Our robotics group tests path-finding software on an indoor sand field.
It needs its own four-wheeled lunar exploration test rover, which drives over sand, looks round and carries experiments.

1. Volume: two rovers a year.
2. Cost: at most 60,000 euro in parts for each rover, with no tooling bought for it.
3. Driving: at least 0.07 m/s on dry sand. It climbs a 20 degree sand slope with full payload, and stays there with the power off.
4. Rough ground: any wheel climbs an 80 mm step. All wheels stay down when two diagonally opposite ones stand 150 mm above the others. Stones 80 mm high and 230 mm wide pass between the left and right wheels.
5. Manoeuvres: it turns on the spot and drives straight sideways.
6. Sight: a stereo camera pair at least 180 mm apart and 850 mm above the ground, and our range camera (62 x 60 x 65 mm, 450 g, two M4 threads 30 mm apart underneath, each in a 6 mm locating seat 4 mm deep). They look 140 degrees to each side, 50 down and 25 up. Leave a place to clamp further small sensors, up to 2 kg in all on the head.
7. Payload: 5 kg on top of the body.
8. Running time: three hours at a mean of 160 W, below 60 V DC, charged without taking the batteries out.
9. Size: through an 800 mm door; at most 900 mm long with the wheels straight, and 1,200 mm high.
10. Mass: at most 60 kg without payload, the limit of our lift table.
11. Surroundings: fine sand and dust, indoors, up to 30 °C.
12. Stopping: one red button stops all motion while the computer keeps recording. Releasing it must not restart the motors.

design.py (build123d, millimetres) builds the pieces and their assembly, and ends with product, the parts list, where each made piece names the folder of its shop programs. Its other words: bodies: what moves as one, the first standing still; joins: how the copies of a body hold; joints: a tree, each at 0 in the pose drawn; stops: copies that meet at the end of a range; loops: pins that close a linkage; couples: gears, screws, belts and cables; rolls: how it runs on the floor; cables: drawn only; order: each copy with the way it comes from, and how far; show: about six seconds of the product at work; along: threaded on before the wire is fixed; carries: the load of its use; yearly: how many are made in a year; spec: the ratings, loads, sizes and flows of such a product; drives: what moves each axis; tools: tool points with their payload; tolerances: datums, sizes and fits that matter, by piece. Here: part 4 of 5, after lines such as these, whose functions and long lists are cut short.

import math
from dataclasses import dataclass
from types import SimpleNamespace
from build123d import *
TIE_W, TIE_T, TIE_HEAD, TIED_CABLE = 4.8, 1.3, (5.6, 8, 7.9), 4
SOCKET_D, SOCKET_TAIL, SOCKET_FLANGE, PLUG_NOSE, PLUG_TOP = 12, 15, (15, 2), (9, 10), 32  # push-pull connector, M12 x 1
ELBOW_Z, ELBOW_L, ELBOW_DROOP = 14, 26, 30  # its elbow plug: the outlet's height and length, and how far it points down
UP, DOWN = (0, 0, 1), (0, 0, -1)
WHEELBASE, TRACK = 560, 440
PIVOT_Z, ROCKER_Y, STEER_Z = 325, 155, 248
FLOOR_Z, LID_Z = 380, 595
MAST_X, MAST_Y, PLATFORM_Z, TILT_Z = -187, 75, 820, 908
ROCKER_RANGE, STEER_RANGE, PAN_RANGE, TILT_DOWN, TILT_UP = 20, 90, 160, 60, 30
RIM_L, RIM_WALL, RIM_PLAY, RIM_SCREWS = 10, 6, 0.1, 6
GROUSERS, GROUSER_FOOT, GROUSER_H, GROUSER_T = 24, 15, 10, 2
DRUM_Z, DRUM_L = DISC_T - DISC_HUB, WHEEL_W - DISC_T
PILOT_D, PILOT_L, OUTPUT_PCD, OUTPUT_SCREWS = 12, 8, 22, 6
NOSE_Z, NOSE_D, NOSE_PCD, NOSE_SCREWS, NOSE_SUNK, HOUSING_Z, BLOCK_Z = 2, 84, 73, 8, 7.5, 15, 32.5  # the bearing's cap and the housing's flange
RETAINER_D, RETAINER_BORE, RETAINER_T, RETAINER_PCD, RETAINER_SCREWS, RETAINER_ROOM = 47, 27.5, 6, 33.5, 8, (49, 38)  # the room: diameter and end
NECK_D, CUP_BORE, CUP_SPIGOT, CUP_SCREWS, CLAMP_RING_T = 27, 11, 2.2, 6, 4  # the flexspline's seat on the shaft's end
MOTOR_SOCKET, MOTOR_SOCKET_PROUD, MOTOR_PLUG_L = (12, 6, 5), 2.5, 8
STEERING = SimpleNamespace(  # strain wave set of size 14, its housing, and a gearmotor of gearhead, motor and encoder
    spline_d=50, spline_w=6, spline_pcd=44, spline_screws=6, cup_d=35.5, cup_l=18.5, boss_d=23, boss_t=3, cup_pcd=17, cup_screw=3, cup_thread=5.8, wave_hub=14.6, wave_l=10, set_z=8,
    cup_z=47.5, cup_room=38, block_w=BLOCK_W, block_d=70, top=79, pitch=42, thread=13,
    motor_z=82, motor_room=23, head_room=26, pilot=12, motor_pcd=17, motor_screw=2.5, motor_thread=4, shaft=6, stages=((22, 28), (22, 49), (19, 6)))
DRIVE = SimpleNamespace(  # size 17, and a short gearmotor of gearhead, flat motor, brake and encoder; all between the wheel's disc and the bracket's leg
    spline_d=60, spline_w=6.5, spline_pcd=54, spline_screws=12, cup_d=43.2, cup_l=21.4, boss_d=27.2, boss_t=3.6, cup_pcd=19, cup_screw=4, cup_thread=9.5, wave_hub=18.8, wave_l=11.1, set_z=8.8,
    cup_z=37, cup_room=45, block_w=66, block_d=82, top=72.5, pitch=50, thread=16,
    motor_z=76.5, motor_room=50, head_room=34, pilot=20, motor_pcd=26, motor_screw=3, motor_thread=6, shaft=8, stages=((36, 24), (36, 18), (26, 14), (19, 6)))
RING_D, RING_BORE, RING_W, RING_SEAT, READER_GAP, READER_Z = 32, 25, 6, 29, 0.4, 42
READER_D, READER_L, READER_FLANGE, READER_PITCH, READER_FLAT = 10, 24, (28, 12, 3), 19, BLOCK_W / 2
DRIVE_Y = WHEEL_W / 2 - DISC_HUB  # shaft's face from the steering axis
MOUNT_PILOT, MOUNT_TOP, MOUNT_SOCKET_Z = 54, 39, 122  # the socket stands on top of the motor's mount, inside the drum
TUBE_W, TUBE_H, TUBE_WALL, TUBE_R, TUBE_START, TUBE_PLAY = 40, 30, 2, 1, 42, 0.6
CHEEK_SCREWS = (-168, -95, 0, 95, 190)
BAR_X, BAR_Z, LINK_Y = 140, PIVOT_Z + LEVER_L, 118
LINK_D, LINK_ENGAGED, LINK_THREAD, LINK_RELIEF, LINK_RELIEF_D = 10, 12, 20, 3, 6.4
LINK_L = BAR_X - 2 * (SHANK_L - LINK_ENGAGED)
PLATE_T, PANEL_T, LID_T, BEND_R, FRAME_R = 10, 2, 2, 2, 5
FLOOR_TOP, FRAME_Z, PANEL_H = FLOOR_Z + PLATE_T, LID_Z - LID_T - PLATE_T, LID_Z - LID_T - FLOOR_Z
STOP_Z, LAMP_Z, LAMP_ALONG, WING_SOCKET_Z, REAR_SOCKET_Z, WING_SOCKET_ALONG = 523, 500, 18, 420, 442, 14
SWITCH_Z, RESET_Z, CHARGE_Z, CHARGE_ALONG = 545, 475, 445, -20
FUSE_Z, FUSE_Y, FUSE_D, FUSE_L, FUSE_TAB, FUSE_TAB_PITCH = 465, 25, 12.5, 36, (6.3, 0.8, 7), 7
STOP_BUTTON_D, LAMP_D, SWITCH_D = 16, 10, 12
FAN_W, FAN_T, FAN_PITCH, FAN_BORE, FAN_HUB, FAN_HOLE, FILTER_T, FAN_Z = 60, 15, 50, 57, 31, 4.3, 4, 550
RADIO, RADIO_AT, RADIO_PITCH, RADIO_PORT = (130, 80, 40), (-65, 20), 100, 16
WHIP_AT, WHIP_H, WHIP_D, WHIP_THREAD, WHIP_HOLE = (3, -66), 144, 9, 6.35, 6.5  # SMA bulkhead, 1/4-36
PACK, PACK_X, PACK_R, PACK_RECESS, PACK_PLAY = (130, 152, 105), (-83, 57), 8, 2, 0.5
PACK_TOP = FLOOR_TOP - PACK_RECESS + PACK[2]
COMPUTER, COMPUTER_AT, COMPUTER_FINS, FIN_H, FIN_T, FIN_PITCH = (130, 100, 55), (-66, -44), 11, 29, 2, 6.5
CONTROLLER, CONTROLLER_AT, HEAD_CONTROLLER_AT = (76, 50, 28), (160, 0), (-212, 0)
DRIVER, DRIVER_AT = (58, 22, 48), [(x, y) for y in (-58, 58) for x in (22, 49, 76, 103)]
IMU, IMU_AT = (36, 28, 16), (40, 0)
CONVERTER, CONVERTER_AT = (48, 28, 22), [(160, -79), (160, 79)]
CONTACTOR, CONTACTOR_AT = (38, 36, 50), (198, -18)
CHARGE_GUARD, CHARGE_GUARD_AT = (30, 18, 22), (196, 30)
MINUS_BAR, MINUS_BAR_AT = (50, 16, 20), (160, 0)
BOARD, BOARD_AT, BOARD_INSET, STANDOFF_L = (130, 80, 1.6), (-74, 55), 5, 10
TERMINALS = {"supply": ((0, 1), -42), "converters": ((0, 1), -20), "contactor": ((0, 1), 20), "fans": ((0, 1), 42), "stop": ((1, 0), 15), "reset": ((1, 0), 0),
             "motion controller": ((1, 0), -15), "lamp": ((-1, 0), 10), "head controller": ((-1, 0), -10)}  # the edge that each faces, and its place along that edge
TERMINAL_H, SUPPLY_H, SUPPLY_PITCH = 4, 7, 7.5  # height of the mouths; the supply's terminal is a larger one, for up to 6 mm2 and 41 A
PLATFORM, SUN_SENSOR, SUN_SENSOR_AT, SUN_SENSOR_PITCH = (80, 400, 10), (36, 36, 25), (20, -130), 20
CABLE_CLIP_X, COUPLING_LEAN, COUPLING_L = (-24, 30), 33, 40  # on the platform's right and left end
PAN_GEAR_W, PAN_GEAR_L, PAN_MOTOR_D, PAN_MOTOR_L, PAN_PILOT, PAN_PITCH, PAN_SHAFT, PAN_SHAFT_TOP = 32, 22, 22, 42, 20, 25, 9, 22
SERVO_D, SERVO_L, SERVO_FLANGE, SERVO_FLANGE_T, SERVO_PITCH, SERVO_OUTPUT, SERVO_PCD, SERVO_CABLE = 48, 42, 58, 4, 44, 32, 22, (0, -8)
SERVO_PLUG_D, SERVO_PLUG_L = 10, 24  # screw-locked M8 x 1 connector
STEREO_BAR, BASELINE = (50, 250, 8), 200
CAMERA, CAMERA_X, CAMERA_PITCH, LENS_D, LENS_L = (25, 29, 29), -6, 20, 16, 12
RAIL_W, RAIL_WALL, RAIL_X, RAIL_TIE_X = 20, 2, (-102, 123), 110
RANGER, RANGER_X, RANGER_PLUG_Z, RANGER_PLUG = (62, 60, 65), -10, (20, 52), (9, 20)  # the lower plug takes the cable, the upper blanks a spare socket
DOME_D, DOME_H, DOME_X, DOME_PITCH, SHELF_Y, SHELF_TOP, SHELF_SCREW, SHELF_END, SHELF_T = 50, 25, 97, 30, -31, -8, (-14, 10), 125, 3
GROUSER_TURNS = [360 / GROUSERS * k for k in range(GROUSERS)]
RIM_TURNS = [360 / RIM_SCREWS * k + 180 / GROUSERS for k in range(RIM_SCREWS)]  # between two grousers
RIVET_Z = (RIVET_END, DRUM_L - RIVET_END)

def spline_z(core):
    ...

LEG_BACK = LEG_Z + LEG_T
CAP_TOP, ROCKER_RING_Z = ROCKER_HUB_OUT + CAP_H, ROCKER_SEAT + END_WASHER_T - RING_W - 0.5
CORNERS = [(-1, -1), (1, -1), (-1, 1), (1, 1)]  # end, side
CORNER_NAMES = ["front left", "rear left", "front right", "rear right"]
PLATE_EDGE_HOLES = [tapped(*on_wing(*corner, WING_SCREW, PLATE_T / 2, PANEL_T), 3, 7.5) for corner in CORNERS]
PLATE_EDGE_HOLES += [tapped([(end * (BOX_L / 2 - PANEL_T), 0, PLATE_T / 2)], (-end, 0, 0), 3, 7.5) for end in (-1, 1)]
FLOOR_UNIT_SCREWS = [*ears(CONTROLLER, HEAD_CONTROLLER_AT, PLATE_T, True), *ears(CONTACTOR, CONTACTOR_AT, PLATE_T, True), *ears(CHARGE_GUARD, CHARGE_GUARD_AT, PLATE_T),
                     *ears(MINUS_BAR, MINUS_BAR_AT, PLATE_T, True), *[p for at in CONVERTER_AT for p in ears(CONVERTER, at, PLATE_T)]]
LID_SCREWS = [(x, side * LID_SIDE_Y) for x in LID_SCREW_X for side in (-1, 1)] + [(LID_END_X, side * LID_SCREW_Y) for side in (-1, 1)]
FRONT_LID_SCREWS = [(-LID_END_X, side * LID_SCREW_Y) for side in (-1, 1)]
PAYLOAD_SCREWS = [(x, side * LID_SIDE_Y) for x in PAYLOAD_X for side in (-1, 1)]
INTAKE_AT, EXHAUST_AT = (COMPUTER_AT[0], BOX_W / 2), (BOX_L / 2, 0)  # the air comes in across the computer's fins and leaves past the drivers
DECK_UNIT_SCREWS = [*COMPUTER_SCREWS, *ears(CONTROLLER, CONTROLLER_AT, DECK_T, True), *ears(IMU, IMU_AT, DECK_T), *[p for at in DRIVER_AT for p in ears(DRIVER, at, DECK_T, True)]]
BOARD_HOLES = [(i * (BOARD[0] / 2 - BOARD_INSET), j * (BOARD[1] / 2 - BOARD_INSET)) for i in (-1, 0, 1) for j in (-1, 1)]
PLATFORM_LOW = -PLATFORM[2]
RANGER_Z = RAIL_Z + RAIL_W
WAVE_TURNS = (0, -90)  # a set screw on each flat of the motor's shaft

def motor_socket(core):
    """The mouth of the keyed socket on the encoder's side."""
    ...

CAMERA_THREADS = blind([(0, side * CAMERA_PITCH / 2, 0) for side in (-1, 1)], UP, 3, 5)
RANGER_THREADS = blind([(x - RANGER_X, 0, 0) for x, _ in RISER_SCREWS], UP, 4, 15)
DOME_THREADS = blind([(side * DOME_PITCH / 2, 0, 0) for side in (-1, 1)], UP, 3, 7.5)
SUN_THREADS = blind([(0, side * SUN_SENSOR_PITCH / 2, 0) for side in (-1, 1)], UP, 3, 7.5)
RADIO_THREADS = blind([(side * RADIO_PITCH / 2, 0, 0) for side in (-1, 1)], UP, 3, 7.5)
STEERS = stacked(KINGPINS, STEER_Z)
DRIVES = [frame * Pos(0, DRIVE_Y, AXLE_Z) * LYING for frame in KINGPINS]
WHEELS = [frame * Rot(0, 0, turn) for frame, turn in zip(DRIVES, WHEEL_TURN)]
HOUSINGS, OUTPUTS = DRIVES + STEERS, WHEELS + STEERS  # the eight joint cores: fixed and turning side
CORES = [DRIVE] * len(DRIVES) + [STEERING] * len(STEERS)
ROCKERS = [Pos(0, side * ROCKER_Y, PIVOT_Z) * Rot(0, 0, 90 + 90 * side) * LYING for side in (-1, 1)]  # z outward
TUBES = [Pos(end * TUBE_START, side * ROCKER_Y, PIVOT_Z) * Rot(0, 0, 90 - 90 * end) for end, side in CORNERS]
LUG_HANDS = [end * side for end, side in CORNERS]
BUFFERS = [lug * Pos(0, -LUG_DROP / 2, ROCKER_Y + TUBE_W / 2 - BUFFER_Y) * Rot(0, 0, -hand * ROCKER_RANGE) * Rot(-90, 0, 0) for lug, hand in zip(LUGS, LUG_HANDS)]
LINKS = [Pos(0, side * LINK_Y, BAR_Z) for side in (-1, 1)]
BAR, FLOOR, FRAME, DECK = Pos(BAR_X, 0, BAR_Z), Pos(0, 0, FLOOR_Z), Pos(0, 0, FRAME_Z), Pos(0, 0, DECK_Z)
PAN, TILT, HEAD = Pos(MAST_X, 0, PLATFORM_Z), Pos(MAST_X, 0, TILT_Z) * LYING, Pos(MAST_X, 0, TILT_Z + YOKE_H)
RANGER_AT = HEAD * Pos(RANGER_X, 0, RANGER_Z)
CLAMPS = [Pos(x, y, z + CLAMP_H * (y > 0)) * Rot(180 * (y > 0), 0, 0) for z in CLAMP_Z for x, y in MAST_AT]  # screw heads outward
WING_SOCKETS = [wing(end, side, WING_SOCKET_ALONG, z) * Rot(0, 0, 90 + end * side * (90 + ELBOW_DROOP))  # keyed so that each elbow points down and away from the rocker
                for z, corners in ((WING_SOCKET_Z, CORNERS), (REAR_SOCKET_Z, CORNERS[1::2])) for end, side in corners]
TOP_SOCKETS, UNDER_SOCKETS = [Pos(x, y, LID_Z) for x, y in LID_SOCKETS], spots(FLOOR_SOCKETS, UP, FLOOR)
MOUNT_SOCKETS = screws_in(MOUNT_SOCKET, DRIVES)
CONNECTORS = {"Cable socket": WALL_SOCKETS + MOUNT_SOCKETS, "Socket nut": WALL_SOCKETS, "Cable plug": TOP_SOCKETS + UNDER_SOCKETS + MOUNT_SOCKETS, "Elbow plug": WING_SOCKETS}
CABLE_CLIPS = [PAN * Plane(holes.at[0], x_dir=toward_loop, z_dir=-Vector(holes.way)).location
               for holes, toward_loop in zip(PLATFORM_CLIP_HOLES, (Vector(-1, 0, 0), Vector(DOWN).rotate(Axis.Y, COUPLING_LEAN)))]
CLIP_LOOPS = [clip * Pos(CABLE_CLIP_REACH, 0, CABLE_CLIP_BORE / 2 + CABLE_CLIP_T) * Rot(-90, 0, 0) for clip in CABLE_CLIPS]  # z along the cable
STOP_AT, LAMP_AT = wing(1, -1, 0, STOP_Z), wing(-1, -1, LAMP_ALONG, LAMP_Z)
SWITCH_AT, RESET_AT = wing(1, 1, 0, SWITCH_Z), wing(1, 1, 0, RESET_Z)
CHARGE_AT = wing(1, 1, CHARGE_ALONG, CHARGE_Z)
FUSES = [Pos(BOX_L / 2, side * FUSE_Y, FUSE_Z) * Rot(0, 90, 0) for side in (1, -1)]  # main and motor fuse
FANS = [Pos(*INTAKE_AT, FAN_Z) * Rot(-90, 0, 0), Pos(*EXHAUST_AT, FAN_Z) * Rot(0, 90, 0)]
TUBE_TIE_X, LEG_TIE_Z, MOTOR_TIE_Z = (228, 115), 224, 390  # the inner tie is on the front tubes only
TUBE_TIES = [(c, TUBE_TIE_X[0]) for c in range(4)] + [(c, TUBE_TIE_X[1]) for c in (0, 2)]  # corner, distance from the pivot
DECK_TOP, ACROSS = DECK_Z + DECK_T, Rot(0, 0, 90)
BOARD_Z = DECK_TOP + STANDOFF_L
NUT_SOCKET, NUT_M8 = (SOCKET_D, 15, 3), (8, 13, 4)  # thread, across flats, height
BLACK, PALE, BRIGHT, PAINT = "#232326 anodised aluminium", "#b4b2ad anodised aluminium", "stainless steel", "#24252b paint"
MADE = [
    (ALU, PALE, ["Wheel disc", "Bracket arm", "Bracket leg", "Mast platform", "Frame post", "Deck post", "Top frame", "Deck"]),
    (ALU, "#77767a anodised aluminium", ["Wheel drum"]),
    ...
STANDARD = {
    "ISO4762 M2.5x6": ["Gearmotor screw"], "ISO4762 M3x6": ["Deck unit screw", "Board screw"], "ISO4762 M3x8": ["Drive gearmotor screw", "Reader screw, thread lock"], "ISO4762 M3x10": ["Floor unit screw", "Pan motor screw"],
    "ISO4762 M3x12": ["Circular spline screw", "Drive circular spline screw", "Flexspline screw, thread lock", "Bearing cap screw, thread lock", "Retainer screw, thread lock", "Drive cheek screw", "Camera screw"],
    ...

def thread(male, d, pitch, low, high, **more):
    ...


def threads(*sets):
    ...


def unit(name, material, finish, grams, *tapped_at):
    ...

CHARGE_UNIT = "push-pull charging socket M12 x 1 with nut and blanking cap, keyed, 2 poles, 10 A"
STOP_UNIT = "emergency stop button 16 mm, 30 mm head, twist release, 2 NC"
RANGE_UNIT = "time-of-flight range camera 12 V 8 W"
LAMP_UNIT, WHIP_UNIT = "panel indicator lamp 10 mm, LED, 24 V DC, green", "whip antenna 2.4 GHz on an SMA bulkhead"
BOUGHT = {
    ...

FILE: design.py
    "Rail cable tie": {**unit("cable tie 4.8 x 120, nylon, 220 N", "pa66", "black plastic", 0.9), "flexible": True},
    "Rocker cable tie": {**unit("cable tie 4.8 x 200, nylon, 220 N", "pa66", "black plastic", 1.4), "flexible": True},
    "Leg cable tie": {**unit("cable tie 4.8 x 250, nylon, 220 N", "pa66", "black plastic", 1.4), "flexible": True},
    "Motor cable tie": {**unit("cable tie 4.8 x 120, nylon, 220 N", "pa66", "black plastic", 0.9), "flexible": True},
    "Board standoff": unit("hexagon standoff M3 x 10, male-female, brass", "brass", "brass", 2, thread(True, 3, 0.5, -6, 0), thread(False, 3, 0.5, STANDOFF_L, STANDOFF_L - 7)),
    "Emergency stop button": unit(STOP_UNIT, "pa6", "black plastic", 5, thread(True, STOP_BUTTON_D, 1, -9.5, -0.5)),
    "Emergency stop head": unit(STOP_UNIT, "pa6", "#b3202e plastic", 6),
    "Emergency stop contacts": unit(STOP_UNIT, "pa6", "grey plastic", 5),
    "Emergency stop nut": unit(STOP_UNIT, "pa6", "grey plastic", 1.5, thread(False, STOP_BUTTON_D, 1, -5.9, -2)),
    "Status lamp": unit(LAMP_UNIT, "pc", "#6fe0c0 plastic", 6, thread(True, LAMP_D, 0.75, -20, 0)),
    "Status lamp nut": unit(LAMP_UNIT, "brass, nickel-plated", "nickel", 1.2, thread(False, LAMP_D, 0.75, 0, 2)),
    "Main switch": unit("toggle switch 12 mm, 30 V DC 35 A", "pa6", "black plastic", 30, thread(True, SWITCH_D, 0.75, -PANEL_T, 9)),
    "Reset button": unit("push button 12 mm, 1 NO, 30 V DC 2 A", "brass, nickel-plated", "nickel", 10, thread(True, SWITCH_D, 0.75, -20, 0)),
    "Switch nut": unit("panel nut M12 x 0.75", "brass, nickel-plated", "nickel", 1.7, thread(False, SWITCH_D, 0.75, 0, 2.5)),
    "Charging socket": unit(CHARGE_UNIT, "brass, nickel-plated", "nickel", 9, thread(True, SOCKET_D, 1, -SOCKET_TAIL, 0)),
    "Charging socket nut": unit(CHARGE_UNIT, "brass, nickel-plated", "nickel", 2, thread(False, SOCKET_D, 1, 0, NUT_SOCKET[2])),
    "Charging socket cap": unit(CHARGE_UNIT, "pa6", "black plastic", 2),
    "Fan": unit("axial fan 60 x 60 x 15, 24 V 2 W, 34 m3/h", "pbt, glass-filled", "black plastic", 45),
    "Fan filter": unit("filter guard 60 mm with dust mat", "pa6", "black plastic", 12),
    "Radio": unit("radio modem 2.4 GHz, 12 V 6 W, in a sealed case", "aluminium", BLACK, 480, *threads(RADIO_THREADS)),
    "Whip antenna": unit(WHIP_UNIT, "TPE on brass", "black plastic", 22, thread(True, WHIP_THREAD, 0.7, -10, 0)),
    "Whip antenna nut": unit(WHIP_UNIT, "brass", "brass", 0.7, thread(False, WHIP_THREAD, 0.7, 0, 2)),
    "Battery pack": unit("lithium iron phosphate battery 25.6 V 12 Ah, with protection, 20 A fuse and thermistor", "cells in ABS", "dark blue plastic", 3200),
    "Battery pad": unit("self-adhesive EPDM foam tape 30 x 5, 140 long", "foam rubber", "black rubber", 3),
    **{name: unit(f"panel fuse holder for a 12.7 mm hole, with fuse 6.3 x 32, 32 V {amps} A", "pa6", "black plastic", 14, thread(True, FUSE_D, 1, -14, 0)) for name, amps in (("Main fuse", 30), ("Motor fuse", 20))},
    "Fuse holder nut": unit("panel nut M12.5 x 1", "pa6", "black plastic", 0.4, thread(False, FUSE_D, 1, 0, 3)),
    "Charge guard": unit("blocking diode module with fuse, 32 V 10 A", "aluminium, potted", "aluminium", 25),
    "Minus bar": unit("covered bus bar, 6 terminals, 48 V 60 A", "brass in pa6", "black plastic", 40),
    "Contactor": unit("DC contactor 40 A, coil 24 V 2 W", "pbt and copper", "black plastic", 150),
    "Computer converter": unit("DC-DC converter 24 V to 12 V, 100 W", "aluminium, potted", "aluminium", 90),
    "Sensor converter": unit("DC-DC converter 24 V to 5 V, 25 W", "aluminium, potted", "aluminium", 80),
    "Navigation computer": unit("computer with finned case 12 V 60 W", "aluminium", "dark grey paint", 1200),
    "Motion controller": unit("motion controller with CAN, 24 V 4 W", "aluminium", "grey paint", 180),
    "Head controller": unit("two-axis servo controller with CAN and brake output, 24 V 2 A", "aluminium", "grey paint", 180),
    "Motor driver": unit("servo driver for brushed and brushless motors with CAN, current limit and brake output, 24 V 2 A, 6 A peak", "aluminium", "dark red paint", 100),
    "Inertial unit": unit("inertial measurement unit 5 V 0.5 W", "aluminium", "orange paint", 35),
    "Sun sensor": unit("sun sensor 5 V 0.2 W", "aluminium", BLACK, 55, *threads(SUN_THREADS)),
    "Satellite antenna": unit("satellite antenna with receiver, 5 V 0.5 W", "ASA", "dark grey plastic", 70, *threads(DOME_THREADS)),
    "Stereo camera": unit("USB camera 5 V 2 W with M12 lens", "aluminium", BLACK, 55, *threads(CAMERA_THREADS)),
    "Range camera": unit(RANGE_UNIT, "aluminium", BLACK, 450, *threads(RANGER_THREADS)),
    "Range camera window": unit(RANGE_UNIT, "pc", "#77797c plastic", 8),
    "Range camera indicator lens": unit(RANGE_UNIT, "pc", "#5fe07a plastic", 0.1),
    "Range camera plug": unit(RANGE_UNIT, "pa6", "#a8322c plastic", 4),
}
PIECES = {name: {"folder": name.lower().replace(" ", "_"), "material": material, "finish": finish} for material, finish, names in MADE for name in names}
PIECES |= {name: {"bought": size} for size, names in STANDARD.items() for name in names} | BOUGHT
PIECES["Link rod"]["threads"] = [thread(True, 8, 1.25, 0, LINK_THREAD, hand="right"), thread(True, 8, 1.25, LINK_L - LINK_THREAD, LINK_L, hand="left")]


def one(index, *names):
    """The copies of these pieces that belong to the corner, side or joint with that index."""
    return [f"{name}-{index + 1}" for name in names]


def some(name, count, index=0):
    return [f"{name}-{index * count + k + 1}" for k in range(count)]


def origin(frame, point=(0, 0, 0)):
    return [round(v, 3) for v in (frame * Pos(*point)).position]


def toward(frame, way=UP):
    return [round(v, 6) for v in (frame * Pos(*way)).position - frame.position]


def sized(j, name, count=1):
    """The copies in joint j of a piece that wheel drives and steering each have in their own size."""
    return some(f"Drive {name.lower()}" if CORES[j] is DRIVE else name, count, j % len(CORNERS))


def core_fixed(j):
    return [*one(j, "Joint bearing outer ring", "Shaft seal"), *sized(j, "Bearing cap"), *some("Bearing cap screw, thread lock", NOSE_SCREWS, j),
            *sized(j, "Circular spline"), *sized(j, "Circular spline screw", CORES[j].spline_screws), *sized(j, "Gearmotor screw", 3)]


def core_turning(j):
    return [*sized(j, "Output shaft"), *one(j, "Joint bearing inner ring", "Bearing retainer"), *some("Retainer screw, thread lock", RETAINER_SCREWS, j), *sized(j, "Flexspline"), *sized(j, "Clamp ring"),
            *sized(j, "Flexspline screw, thread lock", CUP_SCREWS), *some("Output screw, thread lock", OUTPUT_SCREWS, j)]


def stop_lug(c):
    return f"{'Stop lug' if LUG_HANDS[c] > 0 else 'Mirrored stop lug'}-{c // 2 + 1}"


def at_sockets(name, frames):
    return [f"{name}-{k + 1}" for k, at in enumerate(CONNECTORS[name]) if any(at is frame for frame in frames)]


def hinge(name, on, frame, way=UP, **more):
    return {"name": name, "type": "hinge", "on": on, "moves": name, "at": origin(frame), "axis": toward(frame, way), **more}


SIDES, ALONG_Y = ("left", "right"), (0, 1, 0)
BODIES, JOINTS, COUPLES, MOTORS, JOINS, LOOPS = {"chassis": ["Floor-1"]}, [], [], [], [], []
BODIES["differential bar"] = ["Differential bar-1", "Bar circlip-1", *some("Bar bearing outer ring", 2), *some("Left-hand rod end ball", 2),
                              *some("Ball spacer", 2, 1), *some("Link screw, thread lock", 2, 1)]
for s, side in enumerate(SIDES):
    BODIES[f"{side} rocker"] = [*one(s, "Rocker hub", "Rocker cap", "Right-hand rod end ball", "Ball spacer", "Link screw, thread lock"), *one(4 + s, "Encoder reader"), *some("Reader screw, thread lock", 2, 4 + s),
                                *one(s, "Outer spacer"), *some("Rocker bearing outer ring", 2, s), *some("Cap screw", 4, s)]
    BODIES[f"{side} link"] = one(s, "Link rod", "Right-hand rod end", "Left-hand rod end", "Right-hand jam nut", "Left-hand jam nut")
    JOINTS += [hinge(f"{side} rocker", "chassis", Pos(origin(ROCKERS[s])), ALONG_Y, holds_by="load", **({"range": [-ROCKER_RANGE, ROCKER_RANGE]} if s == 0 else {})),
               {**hinge(f"{side} link", f"{side} rocker", LINKS[s], ALONG_Y), "type": "ball"}]
    LOOPS += [{"between": [f"{side} link", "differential bar"], "type": "ball", "at": origin(LINKS[s], (BAR_X, 0, 0)), "axis": ALONG_Y}]
    JOINS += [[*one(4 + s, "Encoder ring"), *one(s, "End washer"), "glue"]]
JOINTS += [hinge("differential bar", "chassis", BAR)]

for c, corner in enumerate(CORNER_NAMES):
    rocker, steering, wheel = f"{SIDES[c // 2]} rocker", f"{corner} steering", f"{corner} wheel"
    BODIES[rocker] += [*one(c, "Rocker tube", "Rocker plug", "Rocker node", "Steering housing", "Steering gearmotor", "Steering gearmotor plug", "Encoder reader", "Motor cable tie"), *core_fixed(4 + c),
                       *some("Reader screw, thread lock", 2, c), *some("Tube screw, thread lock", 4, c), *some("Node screw", 4, c), *some("Steering housing screw", 4, c),
                       stop_lug(c), *one(c, "Lug plate", "Rocker stop buffer"), *some("Lug screw, thread lock", 2, c)]
    BODIES[steering] = [*one(c, "Bracket arm", "Steering stop pin", "Bracket leg", "Motor mount", "Drive housing", "Drive gearmotor", "Drive gearmotor plug", "Mount seal", "Encoder ring", "Leg cable tie"),
                        *core_turning(4 + c), *core_fixed(c), *some("Leg screw", 3, c), *some("Drive housing screw", 4, c),
                        *[copy for name in CONNECTORS for copy in at_sockets(name, [MOUNT_SOCKETS[c]])]]
    BODIES[wheel] = [*one(c, "Wheel disc", "Wheel drum"), *core_turning(c), *some("Drum screw, thread lock", RIM_SCREWS, c), *some("Grouser", GROUSERS, c), *some("Grouser rivet", GROUSERS * len(RIVET_Z), c)]
    JOINTS += [hinge(steering, rocker, STEERS[c], range=[-STEER_RANGE, STEER_RANGE]), hinge(wheel, steering, Pos(origin(DRIVES[c])), ALONG_Y)]
    for joint, on, j, motor, way, rating in ((steering, rocker, 4 + c, "Steering gearmotor", UP, (7.8, 15, 24)), (wheel, steering, c, "Drive gearmotor", ALONG_Y, (13, 24, 45, True))):
        BODIES[f"{joint} rotor"] = [*sized(j, "Wave generator"), *some("Wave generator set screw, thread lock", 2, j), *one(j, "Wave generator end screw, thread lock"), *one(c, f"{motor} shaft")]
        JOINTS += [hinge(f"{joint} rotor", on, Pos(origin(HOUSINGS[j], (0, 0, spline_z(CORES[j])))), way)]
        COUPLES += [{"follows": f"{joint} rotor", "drive": joint, "ratio": -100, "between": sized(j, "Wave generator") + sized(j, "Flexspline"), "unit": True}]
        MOTORS += [{"joint": joint, "by": one(c, motor, f"{motor} shaft"), **dict(zip(("rated", "peak", "speed", "brake"), rating))}]
        JOINS += [[*one(j, "Shaft seal"), *sized(j, "Bearing cap"), "press"]]
    JOINS += [[*one(c, "Encoder ring", "Output shaft"), "glue"], [*one(c, "Rocker stop buffer"), stop_lug(c), "glue"], [*one(c, "Steering stop pin", "Bracket arm"), "press"],
              [*one(c, "Mast clamp"), *one(c % 2, "Mast post"), "clamp"], [*one(c, "Leg cable tie", "Bracket leg"), "tie"], [*one(c, "Motor cable tie", "Steering gearmotor"), "tie"]]
for k, (c, _) in enumerate(TUBE_TIES):
    BODIES[f"{SIDES[c // 2]} rocker"] += one(k, "Rocker cable tie")
    JOINS += [[*one(k, "Rocker cable tie"), *one(c, "Rocker tube"), "tie"]]
BODIES["pan"] = [*one(0, "Pan spindle", "Pan circlip", "Pan key", "Pan set screw, thread lock", "Pan gearmotor shaft", "Pan bearing inner ring", "Lower pan bearing inner ring", "Pan stop pin",
                      "Tilt housing", "Tilt stop pin", "Tilt servo", "Tilt servo plug", "Tilt bearing outer ring", "Antenna bracket", "Satellite antenna"),
                 *some("Table screw", 4), *some("Tilt servo screw", 4), *some("Antenna screw", 4)]
BODIES["tilt"] = [*one(0, "Drive cheek", "Idler cheek", "Tilt servo output", "Tilt bearing inner ring", "Stereo bar", "Riser", "Sensor rail", "Rail cable tie", "Range camera", "Range camera window", "Range camera indicator lens"),
                  *some("Drive cheek screw", 4), *some("Stereo bar screw", 4), *some("Stereo camera", 2), *some("Camera screw", 4), *some("Camera dowel", 4), *some("Range camera plug", 2),
                  *some("Locating sleeve", 2), *some("Rail screw", 2)]
BODIES["stop button"] = ["Emergency stop head-1"]
JOINTS += [hinge("pan", "chassis", PAN, range=[-PAN_RANGE, PAN_RANGE]), hinge("tilt", "pan", TILT, DOWN, range=[-TILT_DOWN, TILT_UP]),
           {**hinge("stop button", "chassis", STOP_AT, DOWN, range=[0, 4]), "type": "slide", "holds_by": ["Emergency stop head-1", "Emergency stop button-1"]}]
MOTORS += [{"joint": "pan", "by": ["Pan gearmotor-1", "Pan gearmotor shaft-1"], "rated": 2, "peak": 4.8, "speed": 60},
           {"joint": "tilt", "by": ["Tilt servo-1", "Tilt servo output-1"], "rated": 3, "peak": 8, "speed": 60, "brake": True}]
JOINS += [["Pan key-1", "Pan gearmotor shaft-1", "press"], ["Tilt bearing inner ring-1", "Idler cheek-1", "press"], ["Tilt stop pin-1", "Tilt housing-1", "press"],
          *[[copy, "Pan spindle-1", "press"] for copy in one(0, "Pan bearing inner ring", "Lower pan bearing inner ring", "Pan stop pin")], *[[pin, "Stereo bar-1", "press"] for pin in some("Camera dowel", 4)],
          ["Pan circlip-1", "Pan spindle-1", "snap"], ["Bar circlip-1", "Differential bar-1", "snap"], ["Sun sensor coupling-1", "Cable clip-2", "clamp"], ["Rail cable tie-1", "Sensor rail-1", "tie"],
          *[[*one(k, "Battery pad", "Battery strap"), "glue"] for k in (0, 1)]]


# ---- Order of assembly
def put(copies, way=UP, travel=60, frame=Pos()):
    return {"put": copies, "from": toward(frame, way), "travel": travel}


def first(copy):
    return {"put": [copy]}


def group(name, *steps):
    return {"group": name, "steps": list(steps)}


def bearing(name, index):
    return one(index, f"{name} bearing inner ring", f"{name} bearing outer ring")


def fitting(outer, inner, frame):
    """A panel fitting goes in from outside, and its nut from inside."""
    return [put(outer, UP, 40, frame), put(inner, DOWN, 25, frame)]


def socket_steps(frames):
    """Sockets that face one way."""
    return fitting(at_sockets("Cable socket", frames), at_sockets("Socket nut", frames), frames[0])


def fan_steps(k):
    return [put(one(k, "Fan"), DOWN, 30, FANS[k]), put(one(k, "Fan filter"), UP, 15, FANS[k]), put(some("Fan screw, thread lock", 4, k), UP, 30, FANS[k]), put(some("Fan nut", 4, k), DOWN, 10, FANS[k])]


def core_steps(j, housing, extras=()):
    """Cap, seal, shaft and bearing are joined aside, and go into the housing from its nose; the gear set follows from its back."""
    at, cartridge = HOUSINGS[j], f"cartridge {j + 1}"
    return [first(housing),
            group(cartridge, first(*sized(j, "Bearing cap")), put(one(j, "Shaft seal"), DOWN, 15, at), put(sized(j, "Output shaft"), DOWN, 55, at), put(bearing("Joint", j), UP, 40, at),
                  put(one(j, "Bearing retainer"), UP, 30, at), put(some("Retainer screw, thread lock", RETAINER_SCREWS, j), UP, 30, at), *extras),
            put([f"@{cartridge}"], DOWN, 40, at), put(some("Bearing cap screw, thread lock", NOSE_SCREWS, j), DOWN, 25, at),
            put(sized(j, "Flexspline"), UP, 40, at), put(sized(j, "Clamp ring"), UP, 40, at), put(sized(j, "Flexspline screw, thread lock", CUP_SCREWS), UP, 50, at),
            put(sized(j, "Circular spline"), UP, 20, at), put(sized(j, "Circular spline screw", CORES[j].spline_screws), UP, 25, at)]


def motor_steps(j, seat_copy, motor):
    at = HOUSINGS[j]
    return [first(seat_copy), put(one(j % 4, motor, f"{motor} shaft"), UP, 85, at), put(sized(j, "Gearmotor screw", 3), DOWN, 25, at), put(sized(j, "Wave generator"), DOWN, 15, at),
            put(one(j, "Wave generator end screw, thread lock"), DOWN, 10, at),
            *[put(one(2 * j + k, "Wave generator set screw, thread lock"), (1, 0, 0), 30, at * Rot(0, 0, turn)) for k, turn in enumerate(WAVE_TURNS)]]


def corner_steps(c):
    """The wheel, the drive and the steering unit of a corner are built aside, then go onto the rocker."""
    name, drive, steer, wheel = CORNER_NAMES[c], DRIVES[c], STEERS[c], WHEELS[c]
    rivets = [put(some("Grouser rivet", len(RIVET_Z), c * GROUSERS + k), (1, 0, 0), 15, wheel * Rot(0, 0, turn)) for k, turn in enumerate(GROUSER_TURNS)]
    rim = [put(one(c * RIM_SCREWS + k, "Drum screw, thread lock"), (1, 0, 0), 20, wheel * Rot(0, 0, turn)) for k, turn in enumerate(RIM_TURNS)]
    return [
        group(f"{name} steering motor", *motor_steps(4 + c, f"Rocker node-{c + 1}", "Steering gearmotor")),
        group(f"{name} steering unit", *core_steps(4 + c, f"Steering housing-{c + 1}", [put(one(c, "Encoder ring"), UP, 15)]), put(one(c, "Encoder reader"), ALONG_Y, 20, steer),
              put(some("Reader screw, thread lock", 2, c), ALONG_Y, 15, steer), put([f"@{name} steering motor"], UP, 20), put(some("Steering housing screw", 4, c), UP, 50),
              put(one(c, "Steering gearmotor plug"), ALONG_Y, 10, steer), group(f"{name} arm", first(f"Bracket arm-{c + 1}"), put(one(c, "Steering stop pin"), UP, 15)),
              put([f"@{name} arm"], DOWN, 15), put(some("Output screw, thread lock", OUTPUT_SCREWS, 4 + c), DOWN, 25)),
        group(f"{name} drive motor", *motor_steps(c, f"Motor mount-{c + 1}", "Drive gearmotor"), put(at_sockets("Cable socket", [MOUNT_SOCKETS[c]]), UP, 20),
              {"put": one(c, "Drive gearmotor plug"), "path": [toward(drive, way) for way in ((0, MOTOR_PLUG_L / 2, 0), (0, 0, 15))]}),
        group(f"{name} leg", first(f"Bracket leg-{c + 1}"), put(one(c, "Mount seal"), DOWN, 10, drive)),
        group(f"{name} drive unit", *core_steps(c, f"Drive housing-{c + 1}"), put([f"@{name} drive motor"], UP, 20, drive), put([f"@{name} leg"], UP, 15, drive),
              put(some("Drive housing screw", 4, c), UP, 100, drive), put(at_sockets("Cable plug", [MOUNT_SOCKETS[c]]), UP, 12)),
        group(f"{name} corner", first(f"@{name} steering unit"), put([f"@{name} drive unit"], DOWN, 20), put(some("Leg screw", 3, c), UP, 30)),
        group(f"{name} tread", first(f"Wheel drum-{c + 1}"), put(some("Grouser", GROUSERS, c), UP, DRUM_L + 5, wheel), *rivets, put(one(c, "Wheel disc"), DOWN, 15, wheel), *rim),
    ]


def rocker_steps(s):
    at, steps = ROCKERS[s], []
    for c in (2 * s, 2 * s + 1):
        steps += [put(one(c, "Rocker tube"), (1, 0, 0), 55, TUBES[c]), put(some("Tube screw, thread lock", 4, c), UP, 20),
                  group(f"{CORNER_NAMES[c]} stop", first(stop_lug(c)), put(one(c, "Rocker stop buffer"), UP, 15, BUFFERS[c])),
                  put([f"@{CORNER_NAMES[c]} stop"], DOWN, 20), put(one(c, "Lug plate"), UP, 15), put(some("Lug screw, thread lock", 2, c), UP, 55),
                  put(one(c, "Rocker plug"), (1, 0, 0), 60, TUBES[c]), *corner_steps(c), put([f"@{CORNER_NAMES[c]} corner"], ALONG_Y, 130, STEERS[c]), put(some("Node screw", 4, c), UP, 40)]
    link = LINKS[s]
    return [
        group(f"{SIDES[s]} link", first(f"Link rod-{s + 1}"), put(one(s, "Right-hand jam nut"), (-1, 0, 0), 25), put(one(s, "Left-hand jam nut"), (1, 0, 0), 25),
              put(one(s, "Right-hand rod end", "Right-hand rod end ball"), (-1, 0, 0), 20), put(one(s, "Left-hand rod end", "Left-hand rod end ball"), (1, 0, 0), 20)),
        group(f"{SIDES[s]} rocker", first(f"Rocker hub-{s + 1}"), put(bearing("Rocker", 2 * s), UP, 50, at), put(one(s, "Outer spacer"), UP, 40, at), put(one(s, "Inner spacer"), UP, 40, at),
              put(bearing("Rocker", 2 * s + 1), UP, 20, at), put(one(s, "Ball spacer"), DOWN, 15, at), put([f"@{SIDES[s]} link"], DOWN, 25, at), put(one(s, "Link screw, thread lock"), DOWN, 45, at), *steps),
        put(one(s, "Axle spacer"), UP, 90, at), put(one(2 + s, "Ball spacer"), UP, 30, at), put([f"@{SIDES[s]} rocker"], UP, 80, at), put(one(2 + s, "Link screw, thread lock"), UP, 45, at),
        put(one(s, "End washer"), UP, 15, at), put(one(s, "Axle screw, thread lock"), UP, 30, at), put(one(4 + s, "Encoder ring"), UP, 12, at), put(one(s, "Rocker cap"), UP, 20, at),
        put(some("Cap screw", 4, s), UP, 25, at), put(one(4 + s, "Encoder reader"), DOWN, 25), put(some("Reader screw, thread lock", 2, 4 + s), DOWN, 15),
    ]


ORDER = [
    first("Floor-1"), put(some("Frame post", 4)), put(some("Frame screw", 4), DOWN, 25), put(some("Deck post", 4)), put(some("Deck post screw", 4), DOWN, 25),
    *socket_steps(UNDER_SOCKETS),
    group("differential", first("Differential bar-1"), put(bearing("Bar", 1), DOWN, 30), put(bearing("Bar", 0), DOWN, 20), put(["Bar circlip-1"], DOWN, 10), put(["Differential post-1"], UP, 25)),
    put(["@differential"], DOWN, 15), put(["Post washer-1"], DOWN, 15), put(["Post bolt-1"], DOWN, 55), put(["Post nut-1"], UP, 20),
    group("underframe", first("Rocker axle-1"), put(["Chassis cheek-1"], (0, -1, 0), 100), put(["Chassis cheek-2"], ALONG_Y, 100)),
    put(["@underframe"], DOWN, 45), put(some("Cheek screw", 2 * len(CHEEK_SCREWS)), UP, 25),
    *rocker_steps(0), *rocker_steps(1),
    *[step for c, name in enumerate(CORNER_NAMES) for step in (put([f"@{name} tread"], DOWN, 150, DRIVES[c]), put(some("Output screw, thread lock", OUTPUT_SCREWS, c), DOWN, 20, DRIVES[c]))],
    put(one(0, "Head controller", "Contactor", "Charge guard", "Minus bar", "Computer converter", "Sensor converter")), put(some("Floor unit screw", len(FLOOR_UNIT_SCREWS))),
    *[group(f"strap {k + 1}", first(f"Battery strap-{k + 1}"), put(one(k, "Battery pad"), DOWN, 110)) for k in (0, 1)],
    put(["Top frame-1"]), put(some("Frame screw", 4, 1), UP, 25),  # packs and deck go in, and come out, through its hatch
    put(some("Battery pack", 2), UP, 210), put(["@strap 1"], UP, 210), put(["@strap 2"], UP, 210), put(some("Strap screw, thread lock", 4), UP, 20),
    group("deck", first("Deck-1"), put([*one(0, "Navigation computer", "Motion controller", "Inertial unit"), *some("Motor driver", 8), *some("Board standoff", len(BOARD_HOLES))]),
          put(some("Deck unit screw", len(DECK_UNIT_SCREWS))), put(["Power board-1"]), put(some("Board screw", len(BOARD_HOLES)))),
    put(["@deck"], UP, 100), put(some("Deck screw, thread lock", 4), UP, 100),
    group("front panel", first("Front panel-1"), *fitting(["Status lamp-1"], ["Status lamp nut-1"], LAMP_AT), *[step for c in (0, 2) for step in socket_steps([WING_SOCKETS[c]])]),
    group("rear panel", first("Rear panel-1"), *fitting(one(0, "Emergency stop button", "Emergency stop head"), ["Emergency stop nut-1"], STOP_AT), put(["Emergency stop contacts-1"], DOWN, 15, STOP_AT),
          put(["Main switch-1"], DOWN, 35, SWITCH_AT), put(["Switch nut-1"], UP, 30, SWITCH_AT), *fitting(["Reset button-1"], ["Switch nut-2"], RESET_AT),
          *[step for c in (1, 3, 4, 5) for step in socket_steps([WING_SOCKETS[c]])], *fitting(["Charging socket-1"], ["Charging socket nut-1"], CHARGE_AT), put(["Charging socket cap-1"], UP, 15, CHARGE_AT),
          put(["Main fuse-1", "Motor fuse-1"], UP, 50, FUSES[0]), put(some("Fuse holder nut", 2), DOWN, 50, FUSES[0]), *fan_steps(1)),
    group("intake panel", first("Intake panel-1"), *fan_steps(0)),
    put(["@front panel"], (-1, 0, 0), 80), put(["@rear panel"], (1, 0, 0), 80),
    *[put(some("End panel screw, thread lock", 2, k), -Vector(holes.way), 15) for k, holes in enumerate(PLATE_EDGE_HOLES)],
    put(["Side panel-1"], (0, -1, 0), 20), put(some("Side panel screw, thread lock", 4), (0, -1, 0), 15), put(["@intake panel"], ALONG_Y, 30), put(some("Side panel screw, thread lock", 4, 1), ALONG_Y, 15),
    group("front lid", first("Front lid-1"), *socket_steps(TOP_SOCKETS)),
    group("lid", first("Lid-1"), *fitting(["Radio-1", "Whip antenna-1"], ["Whip antenna nut-1", *some("Radio screw, thread lock", 2)], Pos())),
    put(["@front lid"], UP, 20), put(["@lid"], UP, 20), put(some("Lid screw, thread lock", len(LID_SCREWS + FRONT_LID_SCREWS)) + some("Payload screw", len(PAYLOAD_SCREWS)), UP, 15),
    put(some("Mast clamp", 2), UP, 30), put(some("Clamp fixing screw", 4), UP, 30), put(some("Mast post", 2), UP, 240), *[put(one(k, "Clamp screw"), (0, -1, 0), 30, CLAMPS[k]) for k in (0, 1)],
    group("sensor head", first("Stereo bar-1"), put([*some("Camera dowel", 4), *some("Locating sleeve", 2)], UP, 10), put([*some("Stereo camera", 2), "Riser-1"]), put(some("Camera screw", 4), DOWN, 20), put(["Sensor rail-1"]),
          put([*one(0, "Range camera", "Range camera window", "Range camera indicator lens"), *some("Range camera plug", 2)]), put(some("Rail screw", 2), DOWN, 75)),
    group("idler", first("Idler cheek-1"), put(bearing("Tilt", 0), UP, 10, TILT)),
    group("spindle", first("Pan spindle-1"), put(["Pan stop pin-1"], UP, 15)),
    group("pan and tilt unit", first("Tilt housing-1"), put(["Tilt stop pin-1"], DOWN, 12, TILT), put(["@idler"], DOWN, 20, TILT),
          put(one(0, "Tilt servo", "Tilt servo output"), UP, 50, TILT), put(some("Tilt servo screw", 4), UP, 15, TILT), put(["Tilt servo plug-1"], (1, 0, 0), 20),
          put(["Drive cheek-1"], UP, 12, TILT), put(some("Drive cheek screw", 4), UP, 20, TILT), put(["@spindle"], DOWN, 10), put(some("Table screw", 4), DOWN, 60),
          put(bearing("Pan", 0), DOWN, 45), put(["Pan housing-1"], DOWN, 45), put(bearing("Lower pan", 0), DOWN, 20), put(["Pan circlip-1"], DOWN, 12),
          put(["Antenna bracket-1"], (1, 0, 0), 20), put(some("Antenna screw", 2), (1, 0, 0), 15), put(["Satellite antenna-1"], UP, 20), put(some("Antenna screw", 2, 1), DOWN, 15),
          put(["@sensor head"], UP, 20), put(some("Stereo bar screw", 4), UP, 25)),
    group("platform", first("Mast platform-1"), put(one(0, "Pan gearmotor", "Pan gearmotor shaft"), DOWN, 40), put(some("Pan motor screw", 4), UP, 25), put(["Pan key-1"], (1, 0, 0), 10),
          put(["@pan and tilt unit"], UP, 30), put(["Pan set screw, thread lock-1"], ALONG_Y, 30), put(some("Pan housing screw", 4), DOWN, 25),  # the motor's shaft centres the housing, within its seat's play, before it is screwed down
          put(["Pan access plug, thread lock-1"], ALONG_Y, 15), put(["Sun sensor-1"], UP, 20), put(some("Sun sensor screw", 2), DOWN, 25),
          put(some("Mast clamp", 2, 1), DOWN, 20), put(some("Clamp fixing screw", 4, 1), DOWN, 30)),
    put(["@platform"], UP, 70), *[put(one(k, "Clamp screw"), (0, -1, 0), 30, CLAMPS[k]) for k in (2, 3)],
    *[put(one(k, "Cable clip"), UP, 15, at) for k, at in enumerate(CABLE_CLIPS)], put(["Sun sensor coupling-1"], UP, 30, CLIP_LOOPS[1]), *[put(one(k, "Clip screw"), UP, 15, at) for k, at in enumerate(CABLE_CLIPS)],
    *[put(at_sockets("Elbow plug", [at]), UP, 12, at) for at in WING_SOCKETS], *[put(at_sockets("Cable plug", frames), UP, 12, frames[0]) for frames in (TOP_SOCKETS, UNDER_SOCKETS)],
    {"put": [*some("Rocker cable tie", len(TUBE_TIES)), *some("Leg cable tie", 4), *some("Motor cable tie", 4), "Rail cable tie-1"], "in_place": "tied"},
]


# ---- Cables
def laid(d, *corners):
    """A stretch inside the box: straight runs, with bends of a little over three diameters."""
    spots = [Vector(p) for p in corners]
    ways = [(b - a).normalized() for a, b in zip(spots, spots[1:])]
    stretch = [("chassis", spots[0], ways[0])]
    for spot, before, after in zip(spots[1:], ways, ways[1:]):
        back = 3.2 * d * math.tan(math.radians(before.get_angle(after)) / 2)
        stretch += [("chassis", spot - before * back, before), ("chassis", spot + after * back, after)]
    return stretch + [("chassis", spots[-1], ways[-1])]


def hung(body, *spots, signs=(1, 1)):
    """Points of a free stretch, each with its heading if that is fixed; signs mirror them to another corner."""
    def mirrored(p):
        return Vector(*(k * v for k, v in zip((*signs, 1), p)))

    return [(body, mirrored(p[0]), mirrored(p[1])) if len(p) == 2 else (body, mirrored(p), None) for p in spots]


def cable(d, finish, *stretches):
    spots, through = [spot for stretch in stretches for spot in stretch], []
    for k, (body, at, way) in enumerate(spots):
        way = way or (at - spots[k - 1][1]).normalized() + (spots[k + 1][1] - at).normalized()
        through.append([body, [round(v, 1) for v in at], [round(v, 3) for v in way.normalized()]])
    return {"d": d, "finish": finish, "through": through}


def wire(d, finish, *corners):
    return cable(d, finish, laid(d, *corners))


def socket(size, at, base, end, slot=0, across=False, along=0):
    """The top of one of a module's two sockets, slot aside of its middle."""
    reach = end * 0.35 * size[0] + along
    return (at[0] + slot, at[1] + reach, base + size[2]) if across else (at[0] + reach, at[1] + slot, base + size[2])


def rise(point, z):
    return [point, (point[0], point[1], z)]


def drop(point, z):
    return rise(point, z)[::-1]


def terminal(name, out, pole=0, height=TERMINAL_H):
    """The mouth of a terminal on the power board, and a point so far in front of it."""
    (i, j), along = TERMINALS[name]
    x, y = BOARD_AT[0] + (i * (BOARD[0] / 2 - 3) or along), BOARD_AT[1] + (j * (BOARD[1] / 2 - 3) or along)
    return [(x + i * k + j * pole, y + j * k + i * pole, BOARD_Z + BOARD[2] + height) for k in (0, out)]


def tail(at, behind, pole=0):
    """The way into a socket's contacts from behind."""
    return [origin(at, (0, pole, -SOCKET_TAIL - k)) for k in (behind, 0)]


def plugged(at, body="chassis", leaving=True):
    """A cable's end in the plug of a socket."""
    return hung(body, (origin(at, (0, 0, PLUG_TOP)), toward(at, UP if leaving else DOWN)))


def elbowed(at):
    """A cable's end in an elbow plug."""
    return hung("chassis", (origin(at, (ELBOW_L, 0, ELBOW_Z)), toward(at, (1, 0, 0))))


def driver(index, end, slot=0, along=0):
    return socket(DRIVER, DRIVER_AT[index], DECK_TOP, end, slot, True, along)


def computer(end, slot):
    return socket(COMPUTER, COMPUTER_AT, DECK_TOP, end, slot)


def controller(end, slot):
    return socket(CONTROLLER, CONTROLLER_AT, DECK_TOP, end, slot, True)


def head_controller(end, slot):
    return socket(CONTROLLER, HEAD_CONTROLLER_AT, FLOOR_TOP, end, slot, True)


def converter(index, end, slot=0):
    return socket(CONVERTER, CONVERTER_AT[index], FLOOR_TOP, end, slot)


def contactor(end, slot):
    return socket(CONTACTOR, CONTACTOR_AT, FLOOR_TOP, end, slot, True)


def guard(end, slot=0):
    return socket(CHARGE_GUARD, CHARGE_GUARD_AT, FLOOR_TOP, end, slot)


def fuse(index, tab, edge):
    """The upper (1) or lower (-1) edge of a fuse holder's tab."""
    return origin(FUSES[index], (-edge * FUSE_TAB[0] / 2, tab * FUSE_TAB_PITCH / 2, -FUSE_L - FUSE_TAB[2] / 2))


def minus_bar(end, slot, along=0):
    return socket(MINUS_BAR, MINUS_BAR_AT, FLOOR_TOP, end, slot, True, along)


def under_lid(index, z):
    return tail(TOP_SOCKETS[index], LID_Z - SOCKET_TAIL - z)


def to_computer(index, slot):
    """From the computer's front socket to a socket of the front lid."""
    x, y, top = computer(-1, slot)
    return wire(3, GREY, (x - 0.08 * COMPUTER[0], y, top - 2), (x - 30, y, top - 2), *under_lid(index, top - 2))


RUBBER, GREY, RED, AMBER = "black rubber", "grey plastic", "red plastic", "#d9962e plastic"
POLES = ((2.5, RED), (-2.5, RUBBER))
GAP_Y, INNER_GAP_Y, WING_RUN_Y, BANK_RUN, LOW_RUN, HIGH_RUN = 114, 103, 87.6, 569, 572, 579  # beside the deck, past the posts, over the modules
BACK, FORWARD, OUT, IN = (1, 0, 0), (-1, 0, 0), (0, 1, 0), (0, -1, 0)
PACK_SOCKETS = [Vector(x + PACK[0] / 4 + 5, PACK[1] / 2 + 6, PACK_TOP - 20) for x in PACK_X]
STEER_PLUG = Vector(WHEELBASE / 2, TRACK / 2, STEER_Z) + motor_socket(STEERING) + (0, MOTOR_PLUG_L / 2, -MOTOR_SOCKET[2] / 2)
DRIVE_PLUG = motor_socket(DRIVE) + (0, MOTOR_PLUG_L / 2, -MOTOR_SOCKET[2] / 2)
READER_END = (WHEELBASE / 2, TRACK / 2 + RING_D / 2 + READER_GAP + READER_L, STEER_Z + READER_Z)
PIVOT_READER_END = (0, ROCKER_Y + ROCKER_RING_Z + RING_W / 2, PIVOT_Z - RING_D / 2 - READER_GAP - READER_L)
TUBE_TIED = [((x, ROCKER_Y + lane * TIED_CABLE / 2, PIVOT_Z - (TUBE_H + TIED_CABLE) / 2), BACK) for x, lane in ((TUBE_TIE_X[0], 1), (TUBE_TIE_X[0], -1), (TUBE_TIE_X[1], 0))]
LEG_TIED = ((WHEELBASE / 2, TRACK / 2 + DRIVE_Y - LEG_BACK - TIED_CABLE / 2, LEG_TIE_Z), DOWN)
BEND = 14  # radius of the drive cable's two bends, from the leg's back through its slot to the plug
LEG_PASS_Y = MOUNT_TOP + PLUG_TOP + BEND
MOTOR_TIED = ((WHEELBASE / 2, (TRACK + STEERING.stages[1][0] + TIED_CABLE) / 2, MOTOR_TIE_Z), UP)
RAIL_TIED = (origin(HEAD, (RAIL_TIE_X, 0, RANGER_Z + TIED_CABLE / 2)), FORWARD)
PAN_SOCKET = (MAST_X, 0, PLATFORM_Z + PLATFORM_LOW - PAN_GEAR_L - PAN_MOTOR_L)
FAR_CLIP, COUPLING_WAY = Vector(origin(CLIP_LOOPS[0])), toward(CLIP_LOOPS[1])

# Red and black leads in the box are single wires: 5 mm is 4 mm2, 4 mm is 2.5 mm2, 3 mm is 1.5 mm2. Grey cables and those outside have two cores or more, their return among them, and carry under 3 A.
# Rails
#   battery, 25.6 V, 20 A at peak: two packs in parallel, each with its own 20 A fuse; plus by the main fuse (30 A) and main switch to the motor fuse and the power board; minus to the minus bar
#   charging, 29.2 V from a bench charger: a keyed, capped socket, by the charge guard's diode and 10 A fuse to the main fuse's load side, so its contacts are dead until a charger feeds them
#   motors, 25.6 V, 12 A at peak: by the motor fuse (20 A) and the contactor to the eight drivers, four on each side, and to the head controller; each of the three returns to the minus bar;
#     the drivers limit each wheel motor to 1.8 A and each steering motor to 0.65 A, which give the joints' peak torques; a blown motor fuse leaves computer and radio running
#   logic, 25.6 V, 7.5 A: from the power board's first fuse to both converters; by its second, of 2 A, to both controllers, the fans and the stop circuit
#   12 V, 8 A: computer converter to computer, which feeds radio and range camera; 5 V, 5 A: sensor converter to the computer's sensor ports, which feed all other sensors
# Motors and inputs
#   each wheel motor, its brake and its encoder: its own driver, by the drive cable (front: under the floor; rear: the upper corner socket) and the socket of its mount;
#     the brakes hang on the motor rail, so the stop button, the main switch and a blown fuse all close them
#   each steering motor, its encoder and its absolute reader: its own driver, by the steering cable; the reader's amber leads join it at the motor's plug,
#     but for the front right reader, which has a cable of its own over the lid
#   rocker readers: motion controller, under the floor; CAN: motion controller to both rows of drivers, and computer to both controllers
#   pan motor with encoder, and tilt servo with encoder and brake: head controller, by a cable each
#   stereo cameras, range camera, satellite antenna, sun sensor (by its amber leads and the coupling), inertial unit and radio: computer, by a cable each; whip antenna: radio
#   stop button (NC) and reset button (NO): the power board's holding relay, which works the contactor and the status lamp; fans: power board
# Every cable that leaves the box is plugged into it from outside. Between plugs, clips and ties it hangs free, with slack for the range of its joints;
# the points of such a loop ride on a body near it
# The corner cables leave by elbow plugs, hang down inboard of the lane that the rocker sweeps, and enter it only under the tube, where they are tied and move with it.
CABLES = [
    *[wire(4, lead, PACK_SOCKETS[0] + (0, 0, k), (-45, 98, 473 + k), (86, 98, 473 + k), PACK_SOCKETS[1] + (-4, 0, k)) for k, lead in POLES],
    wire(5, RED, PACK_SOCKETS[1] + (4, 0, 2.5), (98.5, 100, 475.5), (152, 100, 490), *drop(fuse(0, 1, 1), 490)),
    wire(5, RUBBER, PACK_SOCKETS[1] + (4, 0, -2.5), (98.5, 101, 470.5), (140, 101, 462), (140, 56, 452), *drop(minus_bar(1, -2.5, 2), 452)),
    wire(5, RED, *rise(fuse(0, -1, 1), 508), *drop(origin(SWITCH_AT, (0, -15, -18)), 510)),
    wire(5, RED, origin(SWITCH_AT, (0, 0, -PANEL_T - 22)), origin(SWITCH_AT, (0, 0, -40)), (206, 20, 535), *drop(fuse(1, 1, 1), 530)),
    wire(4, RED, fuse(1, -1, -1), contactor(-1, 9)),
    *[wire(3, lead, *tail(CHARGE_AT, 11, k)[::-1], *drop(to, CHARGE_Z)) for (k, lead), to in zip(POLES, (guard(-1), minus_bar(1, 2.5, 2)))],
    wire(3, RED, guard(1, -4), fuse(0, -1, -1)),
    wire(4, RED, *rise(origin(SWITCH_AT, (0, 15, -18)), 578), (165, 97, 578), (-112.5, 97, 578), (-112.5, 111, 555), *terminal("supply", 19, SUPPLY_PITCH / 2, SUPPLY_H)[::-1]),
    wire(4, RUBBER, *rise(minus_bar(1, -2.5, -2), 483), (128, 91, 483), (-95, 91, 483), (-119.5, 109, 492), *terminal("supply", 17, -SUPPLY_PITCH / 2, SUPPLY_H)[::-1]),
    wire(3, RED, *rise(contactor(1, 1), 480), (200, -38, 500), (200, -38, 574), *drop(driver(3, 1, 2.5), 574)),
    wire(3, RUBBER, *rise(minus_bar(-1, 2.5), 455), (199, -50, 485), (199, -50, BANK_RUN), *drop(driver(3, 1, 2.5, -3.2), BANK_RUN)),
    wire(3, RED, *rise(contactor(1, 9), 470), (220, 10, 492), (220, 38, 505), (220, 38, 574), *drop(driver(7, -1, 2.5), 574)),
    wire(3, RUBBER, *rise(minus_bar(1, 2.5, -2), 462), (201, 44, 478), (201, 44, BANK_RUN), *drop(driver(7, -1, 2.5, 3.2), BANK_RUN)),
    *[wire(d, lead, *rise(driver(k, end, 2.5, end * lane), BANK_RUN), *drop(driver(k + 1, end, -2.5, end * lane), BANK_RUN))  # plus, minus and CAN from driver to driver
      for d, lead, lane in ((3, RED, 0), (3, RUBBER, -3.2), (2, GREY, 3)) for end, bank in ((1, (0, 1, 2)), (-1, (4, 5, 6))) for k in bank],
    wire(3, RED, *rise(contactor(1, -9), 494), (186, -90, 494), (-150, -90, 494), (-170, -45, 470), *drop(head_controller(-1, 10), 450)),
    wire(3, RUBBER, *rise(minus_bar(-1, -2.5), 486), (132, -90, 486), (-154, -90, 486), (-176, -48, 460), *drop(head_controller(-1, -2), 445)),
    wire(3, GREY, *terminal("contactor", 11), (-54, INNER_GAP_Y, 499), (120, 88, 499), *drop(contactor(-1, -4), 499)),
    *[wire(3, lead, *terminal("converters", 11, k), (k - 94, INNER_GAP_Y, 489 + k), (115, 108, 489 + k), *drop(converter(1, -1, 2 + k), 489 + k)) for k, lead in POLES],
    *[wire(3, lead, *rise(converter(1, -1, -5 + 0.7 * k), 432 + k), *drop(converter(0, -1, -k), 432 + k)) for k, lead in POLES],
    *[wire(3, lead, *rise(converter(index, 1, k), 480 + k), (122, side * (GAP_Y - 4), 480 + k), (k, side * (GAP_Y - 4), 480 + k), (k, side * (GAP_Y - 4), HIGH_RUN - 2 + k),
           *drop(computer(1, side * 24 + k), HIGH_RUN - 1 + k)) for index, side in enumerate((-1, 1)) for k, lead in POLES],  # 12 V and 5 V

    wire(3, GREY, *rise(socket(IMU, IMU_AT, DECK_TOP, -1), 550), (5, -20, HIGH_RUN), *drop(computer(1, 8), HIGH_RUN)),
    wire(3, GREY, *terminal("motion controller", 14), (2, 40, 560), (15, 16, 565), (150, 16, 565), *drop(controller(1, -10), 565)[1:]),
    wire(3, GREY, *terminal("head controller", 32), (-168, 45, 470), *drop(head_controller(1, 10), 450)),
    wire(3, GREY, *terminal("stop", 16), (4, 70, HIGH_RUN + 3), (130, 0, HIGH_RUN + 3), *drop(origin(STOP_AT, (4.5, 6.5, -46)), HIGH_RUN + 3), origin(STOP_AT, (4.5, 6.5, -34))),
    wire(2, GREY, *terminal("reset", 18), (6, 55, HIGH_RUN + 7), (200, 55, HIGH_RUN + 7), (200, 55, 495), origin(RESET_AT, (0, 0, -28)), origin(RESET_AT, (0, 0, -20))),
    wire(2, GREY, *terminal("lamp", 31), (-167, -90, LAMP_Z), origin(LAMP_AT, (0, 0, -24)), origin(LAMP_AT, (0, 0, -20))),
    *[wire(1.5, lead, *terminal("fans", 8, k), (k - 32, 100, FAN_Z + k), (-24, 115, FAN_Z + k), (INTAKE_AT[0] + FAN_W / 2, 115, FAN_Z + k)) for k, lead in POLES],
    *[wire(1.5, lead, (INTAKE_AT[0] + FAN_W / 2, 119, FAN_Z + 10 + k), (130, 119, FAN_Z + 10 + k), (150, 96, FAN_Z + 16 + k), (215, 55, FAN_Z + 16 + k), (240, 45, FAN_Z + k), (240, FAN_W / 2, FAN_Z + k)) for k, lead in POLES],
    *[wire(2, GREY, *rise(controller(side, -12), BANK_RUN), *drop(driver(k, -side, 2.5, -3 * side), BANK_RUN)) for side, k in ((-1, 3), (1, 7))],
    wire(2, GREY, *rise(controller(-1, -4), HIGH_RUN + 7), *drop(computer(1, 0), HIGH_RUN + 7)),
    wire(2, GREY, *rise(head_controller(-1, 4), 540), (-166, -62, HIGH_RUN - 3), *drop(computer(-1, -26), HIGH_RUN - 3)),
    wire(3, GREY, *rise((*RADIO_AT, LID_Z - 10), 561), (-24, 12, 561), (-24, -14, 561)),
    wire(2, RUBBER, *rise((*WHIP_AT, LID_Z - 10), 574), *drop((RADIO_AT[0] + 4, RADIO_AT[1], LID_Z - 10), 574)),
    *[wire(4, GREY, *rise(head_controller(side, -10), 480), *under_lid(index, 550)) for side, index in ((-1, 1), (1, 2))],  # pan and tilt
    wire(4, GREY, *rise(driver(4, 1, -5), LOW_RUN + 2), (-100, 60, LOW_RUN + 2), (-170, 46, 562), *under_lid(3, 562)),  # front right reader
    *[to_computer(index, slot) for index, slot in ((0, -18), (4, -8), (5, 4), (6, 16), (7, 26))],

    cable(4, RUBBER, plugged(TOP_SOCKETS[2]),  # tilt servo
          hung("chassis", (-226, 24, 654), (-246, 70, 652), (-270, 125, 664), (-272, 185, 729), (-246, 204, 776), (FAR_CLIP + (-1.5, 0, -10), UP), (FAR_CLIP + (-1.5, 0, 5), UP), (-204, 196, 839), (-150, 176, 828), (-118, 158, 800), (-94, 126, 772)),
          hung("pan", (-78, 78, 812), (-92, 40, 890), (-116, 11, 909), (origin(TILT, (SERVO_D / 2 + SERVO_PLUG_L, *SERVO_CABLE)), FORWARD))),
    cable(4, RUBBER, plugged(TOP_SOCKETS[1]), hung("chassis", (-216, -8, 662), (-204, -2, 694), (-189, 0, 722), (PAN_SOCKET, UP))),  # pan motor
    cable(3, RUBBER, plugged(TOP_SOCKETS[6]),  # satellite antenna
          hung("chassis", (-199, 26, 668), (-207, 85, 686), (-226, 130, 694), (-243, 180, 736), (-232, 202, 780), (FAR_CLIP + (2, 0, -10), UP), (FAR_CLIP + (2, 0, 5), UP), (-206, 192, 835), (-148, 160, 826), (-118, 134, 780), (-92, 88, 750)),
          hung("pan", (-74, 28, 792), (-88, 2, 845), ((MAST_X + DOME_X, 0, TILT_Z + SHELF_Y + SHELF_T / 2 - 8), UP))),
    cable(3, RUBBER, plugged(TOP_SOCKETS[4]),  # left camera
          hung("chassis", (-182, -30, 654), (-146, -14, 668), (-76, 20, 700), (-27, 56, 775), (-32, 50, 865)), hung("tilt", (-76, -10, 934), (-124, -74, 972), (origin(HEAD, (CAMERA_X + 16.5, -BASELINE / 2, 22.5)), FORWARD))),
    cable(3, RUBBER, plugged(TOP_SOCKETS[5]),  # right camera
          hung("chassis", (-190, 2, 684), (-156, 38, 720), (-62, 66, 730), (-24, 66, 809), (-30, 72, 896)), hung("tilt", (-42, 85, 962), (-110, 96, 986), (origin(HEAD, (CAMERA_X + 16.5, BASELINE / 2, 22.5)), FORWARD))),
    cable(4, RUBBER, plugged(TOP_SOCKETS[7]),  # range camera; what lies on the lid is its slack
          hung("chassis", (-178, 38, 646), (-158, 48, 624), ((-110, 72, LID_Z + 2), BACK), ((30, 80, LID_Z + 2), BACK), (86, 78, 616), (118, 70, 676), (54, 45, 815), (-4, 25, 934)),
          hung("tilt", (-42, 5, 1007), RAIL_TIED, (-112, 0, 1026), (origin(RANGER_AT, (RANGER[0] / 2 + RANGER_PLUG[1], 0, RANGER_PLUG_Z[0])), FORWARD))),
    cable(4, RUBBER, plugged(TOP_SOCKETS[3]),  # front right reader
          hung("chassis", (-232, 46, 645), (-256, 74, 614), (-280, 120, 538), (-304, 180, 460)), hung("right rocker", (-306, 236, 390), (-310, 270, 340), (-320, 296, 294), (-306, 308, 274), (-280, 298, 282), ((-READER_END[0], *READER_END[1:]), IN))),
    cable(3, RUBBER, plugged(TOP_SOCKETS[0]),  # sun sensor
          hung("chassis", (-226, -52, 672), (-214, -118, 738), (-176, -176, 764), (-146, -222, 768), (-120, -234, 768), (-106, -220, 769), (-120, -206, 779), (origin(CLIP_LOOPS[1], (0, 0, COUPLING_L / 2)), -Vector(COUPLING_WAY)))),
    *[cable(1.5, AMBER, hung("chassis", ((MAST_X + SUN_SENSOR_AT[0] + 2 * k, SUN_SENSOR_AT[1] - SUN_SENSOR[1] / 2, PLATFORM_Z + 12), IN), (-166 + 3 * k, -196, 828), (-162 + 5 * k, -222, 808), (-172 + 10 * k, -222, 776 - 7 * k),
                             (-204 + 6 * k, -214, 782 - 4 * k), (-208 + 2 * k, -208, 812), (-194, -205 + k, 823), (origin(CLIP_LOOPS[1], (0, 1.6 * k, -COUPLING_L / 2)), COUPLING_WAY))) for k in (-1, 0, 1)],
]
